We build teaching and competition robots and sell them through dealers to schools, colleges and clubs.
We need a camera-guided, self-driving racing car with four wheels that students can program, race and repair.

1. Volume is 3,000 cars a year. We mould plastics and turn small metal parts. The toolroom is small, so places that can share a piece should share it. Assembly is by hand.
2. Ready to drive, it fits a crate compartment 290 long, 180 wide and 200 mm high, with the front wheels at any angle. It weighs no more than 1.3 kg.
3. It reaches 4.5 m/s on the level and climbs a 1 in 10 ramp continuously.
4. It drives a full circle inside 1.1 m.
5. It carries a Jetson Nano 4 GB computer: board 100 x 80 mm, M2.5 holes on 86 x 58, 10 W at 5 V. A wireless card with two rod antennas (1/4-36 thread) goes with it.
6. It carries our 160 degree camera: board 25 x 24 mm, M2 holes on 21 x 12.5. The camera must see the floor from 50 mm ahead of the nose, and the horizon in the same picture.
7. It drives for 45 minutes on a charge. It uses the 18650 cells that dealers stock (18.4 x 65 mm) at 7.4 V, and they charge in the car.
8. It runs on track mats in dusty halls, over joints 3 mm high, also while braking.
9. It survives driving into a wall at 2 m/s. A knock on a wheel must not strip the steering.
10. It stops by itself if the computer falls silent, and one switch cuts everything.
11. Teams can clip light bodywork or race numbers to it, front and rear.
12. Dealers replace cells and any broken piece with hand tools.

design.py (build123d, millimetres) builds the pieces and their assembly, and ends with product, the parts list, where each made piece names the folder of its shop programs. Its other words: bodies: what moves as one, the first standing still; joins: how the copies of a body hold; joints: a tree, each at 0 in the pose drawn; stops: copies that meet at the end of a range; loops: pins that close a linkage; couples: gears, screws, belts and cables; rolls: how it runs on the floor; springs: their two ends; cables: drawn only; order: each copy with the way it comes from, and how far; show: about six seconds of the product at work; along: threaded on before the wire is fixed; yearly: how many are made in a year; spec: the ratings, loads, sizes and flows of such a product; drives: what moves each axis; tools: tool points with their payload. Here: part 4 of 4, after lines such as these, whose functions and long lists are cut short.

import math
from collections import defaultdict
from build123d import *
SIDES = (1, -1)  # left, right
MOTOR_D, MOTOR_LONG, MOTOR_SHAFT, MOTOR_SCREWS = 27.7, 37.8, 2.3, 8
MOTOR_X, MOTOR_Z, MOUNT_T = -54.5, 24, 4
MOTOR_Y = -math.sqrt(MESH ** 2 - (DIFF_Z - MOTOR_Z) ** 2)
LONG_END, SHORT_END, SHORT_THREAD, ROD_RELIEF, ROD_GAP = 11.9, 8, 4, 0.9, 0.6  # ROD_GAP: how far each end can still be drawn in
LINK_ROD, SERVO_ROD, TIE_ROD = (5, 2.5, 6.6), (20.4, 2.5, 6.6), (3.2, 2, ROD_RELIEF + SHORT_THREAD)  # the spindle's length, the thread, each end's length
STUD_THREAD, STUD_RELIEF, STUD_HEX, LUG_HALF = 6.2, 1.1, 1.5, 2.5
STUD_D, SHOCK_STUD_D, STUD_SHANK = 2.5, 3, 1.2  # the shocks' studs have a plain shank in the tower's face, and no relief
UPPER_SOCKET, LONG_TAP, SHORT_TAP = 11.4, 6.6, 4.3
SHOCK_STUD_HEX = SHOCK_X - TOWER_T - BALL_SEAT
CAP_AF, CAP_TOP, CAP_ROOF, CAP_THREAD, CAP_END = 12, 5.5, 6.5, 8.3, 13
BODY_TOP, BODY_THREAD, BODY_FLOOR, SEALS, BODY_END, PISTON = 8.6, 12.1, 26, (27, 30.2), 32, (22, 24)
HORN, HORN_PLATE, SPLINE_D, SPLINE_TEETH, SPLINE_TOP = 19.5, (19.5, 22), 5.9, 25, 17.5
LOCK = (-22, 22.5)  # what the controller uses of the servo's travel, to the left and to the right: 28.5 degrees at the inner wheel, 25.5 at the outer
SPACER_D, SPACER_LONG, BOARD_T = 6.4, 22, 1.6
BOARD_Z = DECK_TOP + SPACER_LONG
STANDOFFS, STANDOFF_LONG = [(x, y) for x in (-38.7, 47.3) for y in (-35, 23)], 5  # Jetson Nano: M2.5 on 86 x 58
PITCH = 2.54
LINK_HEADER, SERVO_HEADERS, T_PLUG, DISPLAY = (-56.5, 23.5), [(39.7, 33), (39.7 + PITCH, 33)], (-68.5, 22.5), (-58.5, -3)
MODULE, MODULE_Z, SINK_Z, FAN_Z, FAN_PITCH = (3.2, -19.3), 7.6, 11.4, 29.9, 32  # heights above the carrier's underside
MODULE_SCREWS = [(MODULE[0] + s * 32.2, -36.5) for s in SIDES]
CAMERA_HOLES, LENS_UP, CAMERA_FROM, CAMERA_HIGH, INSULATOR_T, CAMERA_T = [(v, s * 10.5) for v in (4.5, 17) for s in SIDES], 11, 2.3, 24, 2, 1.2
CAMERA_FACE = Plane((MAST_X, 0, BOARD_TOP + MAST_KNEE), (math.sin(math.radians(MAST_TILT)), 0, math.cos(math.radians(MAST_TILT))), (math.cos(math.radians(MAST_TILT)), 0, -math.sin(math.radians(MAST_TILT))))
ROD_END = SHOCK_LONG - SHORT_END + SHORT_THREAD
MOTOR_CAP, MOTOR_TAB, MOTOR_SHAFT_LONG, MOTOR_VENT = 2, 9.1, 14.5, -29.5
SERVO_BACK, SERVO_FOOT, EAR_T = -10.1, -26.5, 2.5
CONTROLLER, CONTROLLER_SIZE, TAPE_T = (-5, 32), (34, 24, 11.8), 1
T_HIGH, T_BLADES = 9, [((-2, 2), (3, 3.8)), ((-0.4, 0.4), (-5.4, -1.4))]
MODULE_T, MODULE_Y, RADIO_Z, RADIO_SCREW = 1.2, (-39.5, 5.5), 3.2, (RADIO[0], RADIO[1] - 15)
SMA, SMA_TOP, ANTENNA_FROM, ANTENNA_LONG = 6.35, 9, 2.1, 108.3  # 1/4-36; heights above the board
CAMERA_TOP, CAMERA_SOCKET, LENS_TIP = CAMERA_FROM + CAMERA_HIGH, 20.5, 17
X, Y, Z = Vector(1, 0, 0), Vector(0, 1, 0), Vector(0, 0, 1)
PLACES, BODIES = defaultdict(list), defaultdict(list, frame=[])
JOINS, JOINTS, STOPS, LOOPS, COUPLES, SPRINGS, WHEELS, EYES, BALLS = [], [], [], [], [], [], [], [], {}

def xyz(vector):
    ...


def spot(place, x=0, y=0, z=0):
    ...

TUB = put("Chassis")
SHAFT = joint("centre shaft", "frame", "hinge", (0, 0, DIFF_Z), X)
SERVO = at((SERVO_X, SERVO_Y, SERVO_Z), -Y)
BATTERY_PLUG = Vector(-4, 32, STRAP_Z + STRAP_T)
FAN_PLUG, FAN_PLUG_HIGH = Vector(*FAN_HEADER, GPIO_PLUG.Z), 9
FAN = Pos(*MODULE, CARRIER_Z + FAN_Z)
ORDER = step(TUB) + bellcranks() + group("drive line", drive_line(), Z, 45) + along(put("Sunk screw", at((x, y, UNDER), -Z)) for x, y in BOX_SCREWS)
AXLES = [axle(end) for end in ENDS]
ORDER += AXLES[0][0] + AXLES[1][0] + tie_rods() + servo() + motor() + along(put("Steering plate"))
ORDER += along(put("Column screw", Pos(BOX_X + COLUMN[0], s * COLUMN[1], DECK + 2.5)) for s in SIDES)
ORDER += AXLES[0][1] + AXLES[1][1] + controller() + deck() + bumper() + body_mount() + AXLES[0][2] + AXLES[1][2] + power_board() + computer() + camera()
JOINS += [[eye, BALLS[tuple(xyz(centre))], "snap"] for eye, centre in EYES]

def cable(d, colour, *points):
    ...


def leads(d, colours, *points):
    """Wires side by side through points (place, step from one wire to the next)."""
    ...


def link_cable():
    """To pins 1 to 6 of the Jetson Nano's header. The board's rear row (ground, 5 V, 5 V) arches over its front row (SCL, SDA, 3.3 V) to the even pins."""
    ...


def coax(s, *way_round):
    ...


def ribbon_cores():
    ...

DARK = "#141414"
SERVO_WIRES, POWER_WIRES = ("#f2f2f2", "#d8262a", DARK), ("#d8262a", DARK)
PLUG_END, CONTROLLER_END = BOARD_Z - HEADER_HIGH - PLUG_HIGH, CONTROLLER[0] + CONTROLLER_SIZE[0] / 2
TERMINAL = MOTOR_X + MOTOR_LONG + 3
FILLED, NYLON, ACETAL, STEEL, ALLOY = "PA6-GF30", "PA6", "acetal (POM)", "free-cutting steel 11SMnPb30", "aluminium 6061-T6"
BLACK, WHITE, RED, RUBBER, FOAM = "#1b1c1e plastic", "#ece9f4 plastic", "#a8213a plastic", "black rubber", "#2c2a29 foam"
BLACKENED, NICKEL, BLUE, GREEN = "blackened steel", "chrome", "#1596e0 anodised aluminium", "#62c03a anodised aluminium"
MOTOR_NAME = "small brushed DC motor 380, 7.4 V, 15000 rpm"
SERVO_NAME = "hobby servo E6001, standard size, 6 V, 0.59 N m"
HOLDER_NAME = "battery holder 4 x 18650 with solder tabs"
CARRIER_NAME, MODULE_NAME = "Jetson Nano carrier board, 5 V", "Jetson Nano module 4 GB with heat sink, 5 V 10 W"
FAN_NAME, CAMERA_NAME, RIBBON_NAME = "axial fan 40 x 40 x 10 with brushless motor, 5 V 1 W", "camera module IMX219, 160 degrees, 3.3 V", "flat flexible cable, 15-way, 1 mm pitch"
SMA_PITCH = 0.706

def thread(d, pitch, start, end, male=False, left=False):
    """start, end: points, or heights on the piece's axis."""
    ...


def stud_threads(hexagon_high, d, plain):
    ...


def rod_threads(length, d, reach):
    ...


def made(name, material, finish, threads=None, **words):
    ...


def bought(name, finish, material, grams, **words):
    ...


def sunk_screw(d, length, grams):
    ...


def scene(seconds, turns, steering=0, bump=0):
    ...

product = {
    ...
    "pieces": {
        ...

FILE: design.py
        **made("Long ball end", NYLON, BLACK, [thread(2.5, 0.45, (LONG_END, 0, 0), (LONG_END - LONG_TAP, 0, 0))]),
        **made("Short ball end", NYLON, BLACK, [thread(2, 0.4, (SHORT_END, 0, 0), (SHORT_END - SHORT_TAP, 0, 0))]),
        **made("Long left-hand end", NYLON, BLACK, [thread(2.5, 0.45, (LONG_END, 0, 0), (LONG_END - LONG_TAP, 0, 0), left=True)]),
        **made("Short left-hand end", NYLON, BLACK, [thread(2, 0.4, (SHORT_END, 0, 0), (SHORT_END - SHORT_TAP, 0, 0), left=True)]),
        **made("Shock eye", NYLON, BLACK),
        **made("Spring seat", NYLON, BLACK),
        **made("Shock body", FILLED, BLACK, [thread(10, 0.75, BODY_TOP, BODY_THREAD, True)]),
        **made("Shock guide", ACETAL, BLACK),
        **made("Shock piston", ACETAL, WHITE),
        **made("Shock bladder", "rubber NBR", RUBBER),
        **made("Wheel", "ABS", WHITE),
        **made("Tyre", "rubber NR", RUBBER),
        **made("Tyre insert", "foam", FOAM),
        **made("Bumper foam", "foam", FOAM),
        **made("Crown wheel", "zinc", "zinc"),
        **made("Bevel pinion", "zinc", "zinc"),
        **made("Side gear", "zinc", "zinc"),
        **made("Planet gear", "zinc", "zinc"),
        **made("Output cup", STEEL, BLACKENED),
        **made("Half shaft", STEEL, BLACKENED),
        **made("Stub axle", STEEL, BLACKENED),
        **made("Drive cup", STEEL, BLACKENED),
        **made("Steering post", STEEL, BLACKENED),
        **made("Link bush", STEEL, NICKEL),
        **made("Spur gear", "steel C45", BLACKENED),
        **made("Motor pinion", "brass C360", "brass"),
        **made("Centre shaft", ALLOY, BLUE),
        **made("Motor mount", ALLOY, BLUE),
        **made("Motor heat sink", "aluminium 6063-T6", BLUE, flexible=True),
        **made("Shock cap", ALLOY, BLUE, [thread(10, 0.75, CAP_END, CAP_THREAD)]),
        **made("Pivot ball", STEEL, NICKEL),
        **made("Ball stud", STEEL, NICKEL, stud_threads(STUD_HEX, STUD_D, STUD_RELIEF)),
        **made("Shock stud", STEEL, NICKEL, stud_threads(SHOCK_STUD_HEX, SHOCK_STUD_D, STUD_SHANK)),
        **made("Link rod", STEEL, NICKEL, rod_threads(*LINK_ROD)),
        **made("Servo rod", STEEL, NICKEL, rod_threads(*SERVO_ROD)),
        **made("Tie rod", STEEL, NICKEL, rod_threads(*TIE_ROD)),
        **made("Upper pin", "stainless steel 303", "stainless steel"),
        **made("Upright pin", "stainless steel 303", "stainless steel"),
        **made("Cross pin", "stainless steel 303", "stainless steel"),
        **made("Shock rod", "stainless steel 303", "stainless steel", [thread(2, 0.4, ROD_END, ROD_END - SHORT_THREAD, True)]),
        **made("Shock spring", "spring steel", BLACKENED),
        **made("Saver spring", "spring steel", BLACKENED),
        **made("Power board", "FR4", BLACK),
        **made("Camera mast", "aluminium 5052-H32", GREEN),
        **made("Camera insulator", "acrylic", "#8fd94f plastic"),
        "Tapping screw": {"bought": "TAPPING 2.6x8", "finish": BLACKENED},
        "Post screw": {"bought": "TAPPING 2.6x10", "finish": BLACKENED},
        "Fan screw": {"bought": "TAPPING 2.6x12", "finish": NICKEL},
        "Small screw": {"bought": "TAPPING 2.2x6.5", "finish": BLACKENED},
        "Pivot screw": {"bought": "TAPPING 2.2x9.5", "finish": BLACKENED},
        "Column screw": {"bought": "TAPPING 3x10", "finish": BLACKENED},
        "Rear board screw": {"bought": "TAPPING 3x40", "finish": NICKEL},
        "Front board screw": {"bought": "ISO7045 M2.5x30", "finish": BLACKENED},
        "Motor screw": {"bought": "ISO7045 M2.5x8", "finish": NICKEL},
        "Short bolt": {"bought": "ISO7045 M2.5x6", "finish": BLACKENED},
        "Board screw": {"bought": "ISO7045 M2.5x5", "finish": NICKEL},
        "Mast screw": {"bought": "ISO7045 M3x8", "finish": NICKEL},
        "Cup screw": {"bought": "ISO7045 M2x5", "finish": BLACKENED},
        "Card screw": {"bought": "ISO7045 M2x3", "finish": NICKEL},
        "Floor bolt": {"bought": "ISO10642 M2.5x6", "finish": BLACKENED},
        "Set screw": {"bought": "ISO4026 M3x3"},
        "Mast nut": {"bought": "ISO10511 M3", "finish": NICKEL},
        "Wheel nut": {"bought": "ISO10511 M4", "finish": BLACKENED},
        "Post washer": {"bought": "ISO7089 M2.5", "finish": NICKEL},
        "Hinge pin": {"bought": "ISO2338 2.5x42"},
        "Drive pin": {"bought": "ISO2338 2x8"},
        "Shaft pin": {"bought": "ISO2338 2x10"},
        "Shock seal": {"bought": "ORING 2.5x1.5"},
        "Piston clip": {"bought": "DIN6799 1.5"},
        "Cell": {"bought": "CELL 18650", "finish": "#f2c4da plastic", "grams": 46},
        "Holder screw": sunk_screw(2.6, 10, 0.35),
        "Kingpin screw": bought("flange head screw for plastics 2.2 x 9.5", NICKEL, "steel", 0.3, threads=[thread(2.2, -0.9, 0, -9.5, True)]),
        "Sunk screw": sunk_screw(2.6, 8, 0.3),
        "Cover screw": sunk_screw(2.6, 30, 1),
        "Crown screw": sunk_screw(1.7, 6, 0.1),
        "Camera screw": bought("nylon pan head screw M2 x 8", BLACK, "PA6", 0.05, threads=[thread(2, 0.4, 0, -8, True)]),
        "Camera nut": bought("nylon nut M2", BLACK, "PA6", 0.02, threads=[thread(2, 0.4, 0, 1.6)]),
        "Small outer ring": bought("ball bearing MR85ZZ, 5 x 8 x 2.5", "steel", "bearing steel 100Cr6", 0.22),
        "Small inner ring": bought("ball bearing MR85ZZ, 5 x 8 x 2.5", "steel", "bearing steel 100Cr6", 0.12),
        "Large outer ring": bought("ball bearing MR128ZZ, 8 x 12 x 3.5", "steel", "bearing steel 100Cr6", 0.65),
        "Large inner ring": bought("ball bearing MR128ZZ, 8 x 12 x 3.5", "steel", "bearing steel 100Cr6", 0.35),
        "Body clip": bought("body clip, 0.8 wire", BLACKENED, "spring steel", 0.1, flexible=True),
        "Spacer": bought("nylon spacer 6.4 x 3.2 x 22", "#ecebd8 plastic", "PA6", 0.6),
        "Standoff": bought("solder-in standoff M2.5 x 5", NICKEL, "brass", 0.8, threads=[thread(2.5, 0.45, STANDOFF_LONG, -1.4)]),
        "Motor can": bought(MOTOR_NAME, "zinc steel", "steel", 64, threads=[thread(2.5, 0.45, (s * MOTOR_SCREWS, 0, 0), (s * MOTOR_SCREWS, 0, -5)) for s in SIDES]),
        "Motor end cap": bought(MOTOR_NAME, BLACK, "PA6", 6),
        "Motor shaft": bought(MOTOR_NAME, "steel", "steel", 0.7),
        "Servo case": bought(SERVO_NAME, BLACK, "ABS", 42),
        "Servo output": bought(SERVO_NAME, WHITE, "acetal (POM)", 1, threads=[thread(2.5, 0.45, SPLINE_TOP, 11.5)]),
        "Speed controller": bought("waterproof brushed speed controller 7.4 V 25 A, braking before reversing, with low-voltage cut-out and 6 V 2 A output", BLACK, "ABS", 24),
        "Foam tape": bought("double-sided foam tape 30 x 20 x 1", FOAM, "foam", 0.1),
        "Battery plug": bought("two-pole battery plug and socket, 15 A", "#e9e2a8 plastic", "PA6", 4),
        "Cell holder": bought(HOLDER_NAME, BLACK, "PP", 24),
        "Cell contact": bought(HOLDER_NAME, NICKEL, "spring steel", 0.4, flexible=True),
        "Pin header": bought("pin header 2 x 3, 2.54 pitch, 3 A", BLACK, "PBT", 0.4),
        "Link plug": bought("crimp plug 2 x 3, 2.54 pitch", BLACK, "PBT", 0.8),
        "Servo plug": bought("servo plug 1 x 3, 2.54 pitch", BLACK, "PBT", 0.4),
        "Fan plug": bought("fan plug 1 x 3, 2.54 pitch", WHITE, "PA6", 0.3),
        "Drive socket": bought("T socket, two-pole, 40 A", RED, "PA6", 2),
        "Drive plug": bought("T plug, two-pole, 40 A", RED, "PA6", 2),
        "Display": bought("OLED display panel 0.91 inch, 128 x 32, SSD1306, 14-way tail, I2C, 3.3 V", "#0b0d18 plastic", "glass", 1.2),
        "Microcontroller": bought("microcontroller, 32-pin flat package 7 x 7, I2C, 3.3 V", BLACK, "FR4", 0.2),
        "Carrier": bought(CARRIER_NAME, BLACK, "FR4", 45, threads=[thread(2, 0.4, (*RADIO_SCREW, RADIO_Z), (*RADIO_SCREW, 0))]),
        "Ports": bought(CARRIER_NAME, NICKEL, "steel", 24, threads=[thread(2.5, 0.45, (x, y, MODULE_Z), (x, y, BOARD_T + 0.5)) for x, y in MODULE_SCREWS]),
        "Header pins": bought(CARRIER_NAME, "gold", "brass", 1),
        "Module": bought(MODULE_NAME, BLACK, "FR4", 17),
        "Module heat sink": bought(MODULE_NAME, "#141416 anodised aluminium", "aluminium", 50),
        "Wireless card": bought("wireless card AC8265, M.2 2230, 3.3 V", "#2f6b45 plastic", "FR4", 2.6),
        "Fan frame": bought(FAN_NAME, BLACK, "PBT", 9.9),
        "Fan rotor": bought(FAN_NAME, BLACK, "PBT", 6.8),
        "Antenna socket": bought("RP-SMA bulkhead socket with lead", "gold", "brass", 3, threads=[thread(SMA, SMA_PITCH, SMA_TOP, -BOARD_T, True)]),
        "Antenna nut": bought("nut 1/4-36", "gold", "brass", 0.4, threads=[thread(SMA, SMA_PITCH, 0, 1.8)]),
        "Antenna": bought("rod antenna 2.4 and 5 GHz, RP-SMA", BLACK, "ABS", 8, threads=[thread(SMA, SMA_PITCH, 0, SMA_TOP - ANTENNA_FROM)]),
        "Camera": bought(CAMERA_NAME, BLACK, "FR4", 5),
        "Camera lens": bought(CAMERA_NAME, "#1c2f3d plastic", "glass", 0.3),
        "Camera socket": bought(CAMERA_NAME, "#ecebd8 plastic", "PA6", 0.4),
        "Ribbon": bought(RIBBON_NAME, "#f4f4f2 plastic", "PET", 1.5, flexible=True),
        "Ribbon stiffener": bought(RIBBON_NAME, "#2b7de0 plastic", "PET", 0.02, flexible=True),
    },
    "bodies": dict(BODIES),
    "joins": JOINS,
    "joints": JOINTS,
    "stops": STOPS,
    "loops": LOOPS,
    "couples": COUPLES,
    "springs": SPRINGS,
    "drives": [{"joint": "motor", "by": ["Motor can-1", "Motor shaft-1"], "rated": 0.01, "peak": 0.065, "speed": 90000},
               {"joint": "steering", "by": ["Servo case-1", "Servo output-1"], "rated": 0.2, "peak": 0.59, "speed": 300},
               {"joint": "fan", "by": ["Fan frame-1", "Fan rotor-1"], "rated": 0.0005, "peak": 0.001, "speed": 36000}],
    "tools": [{"on": "Camera-1", "at": xyz(CAMERA_FACE.from_local_coords((LENS_UP, 0, INSULATOR_T + LENS_TIP))), "payload_kg": 0}],
    "rolls": {"along": [1, 0, 0], "wheels": WHEELS, "driven_by": "rear right wheel"},
    # Rails. 7.4 V: four cells, two by two and each with a 10 A fuse, through protection, a 15 A fuse, the slide switch's transistors and the monitor's shunt; 14 A at stall through a 5 A fuse that resets,
    # by the T plug (1.5 mm2) to the speed controller, and from it to the motor. 5 V 4 A: the board's synchronous step-down regulator, from 5.6 V on, by the six-wire link to the computer, which feeds fan (three wires), camera (ribbon) and wireless card (two coaxial leads to the antennas).
    # 6 V 2 A: the speed controller's output, by its three-wire lead and the board to the servo's lead. 3.3 V 0.1 A: the board's own regulator, to microcontroller, monitor and display,
    # which the computer reaches by I2C in the link. 8.4 V 2 A: the charger's jack, through a 3 A fuse that resets. The slide switch cuts all drives. If no command comes for 0.2 s, the microcontroller brakes the motor and then ends the pulses.
    "cables": [
        *link_cable(),
        ribbon_cores(),
        *leads(1.1, ("#f0cf1d", "#d8262a", DARK), (spot(FAN, 10, -20, 2), X * 1.15), (spot(FAN, 12.5, -23, 2), (0.8, 0.8, 0)), ((24, -43.5, 98), (0.8, 0, 0.8)), ((37, -42, 85), (0.8, 0, 0.8)), ((54, -32, 77), Z * 1.15), ((61.3, -12, 76.5), Z * 1.15),
               ((61.3, 9, 78.5), Z * 1.15), ((52, 17, 86), Z * 1.15), ((25, 14, 91), Z * 1.15), ((-7, 14, 93), (-0.4, 0, 1.1)), (FAN_PLUG + Z * (FAN_PLUG_HIGH + 4), -X * 2), (FAN_PLUG + Z * FAN_PLUG_HIGH, -X * PITCH)),
        coax(-1, (-6, -44.5, 68), (-20, -43, 54), (-42, -42, 46), (-61, -39, 48)),
        coax(1, (14, -45, 69), (14, -43, 55), (-5, -41.5, 47), (-38, -41, 44), (-56, -28, 45), (-58, 5, 47), (-59, 30, 44), (-64, 36, 47)),
        *leads(2.4, POWER_WIRES, ((*T_PLUG, BOARD_Z - 2 * T_HIGH + 0.5), Y * 6), ((T_PLUG[0] + 1, T_PLUG[1] + 1, 41), Y * 5), ((-58, 26, 35), Y * 3), ((-30, 23, 30), Y * 3), ((-14, 12, 31), X * -3), (BATTERY_PLUG + (0, -20, 4), X * -4), (BATTERY_PLUG + (0, -15, 4), X * -5)),
        *leads(2.4, POWER_WIRES, (BATTERY_PLUG + (0, 16, 4), X * -5), (BATTERY_PLUG + (-2, 21, 3), X * -4), ((-20, 52, 19), Z * -3), ((-30, 42, 16), Z * -3), ((-27, 36, 16), Z * -3), ((CONTROLLER[0] - CONTROLLER_SIZE[0] / 2, 36, 16), Z * -3)),
        cable(2.4, "#d8262a", (CONTROLLER_END, 24, 18), (17, 17, 18), (17, 9, 27), (14, 0, 33.5), (10, -18, 33), (5, -36, 33), (-2, -36, 33), (-7, -28, 33.5), (TERMINAL, MOTOR_Y - 2, MOTOR_Z + MOTOR_TAB)),
        cable(2.4, DARK, (CONTROLLER_END, 27, 15), (20, 23, 15), (17, 10, 15), (5, 2, 15), (-11, -4, 15), (-13.5, -13, 15), (TERMINAL, MOTOR_Y + 1.4, MOTOR_Z - MOTOR_TAB)),
        *leads(1.1, SERVO_WIRES, (spot(SERVO, SERVO_BACK - 1.6, 0, SERVO_FOOT + 3), Z * 1.15), ((-9, -5, 19.8), Z * 1.15), ((-7, 3, 19), Z * 1.15), ((10, 6, 19), Z * 1.15), ((32, 10, 28), Y * 1.15), ((41, 26, 35), Y * 1.15), ((*SERVO_HEADERS[1], PLUG_END - 4), Y * 2), ((*SERVO_HEADERS[1], PLUG_END), Y * PITCH)),
        *leads(1.1, SERVO_WIRES, ((CONTROLLER_END, 36, 18), Y * 1.15), ((17, 36, 21), Y * 1.15), ((21, 35, 30), Y * 1.15), ((35, 33, 37), Y * 1.15), ((*SERVO_HEADERS[0], PLUG_END - 4), Y * 2), ((*SERVO_HEADERS[0], PLUG_END), Y * PITCH)),
    ],
    "order": ORDER,
    "show": [scene(1.2, 1), scene(1.2, 2, LOCK[1]), scene(1.8, 3.5, LOCK[0]), scene(1, 4.3), scene(0.4, 4.7, bump=9), scene(0.4, 5)],
    "spec": {"grams": 1100, "volts": 7.4},
}
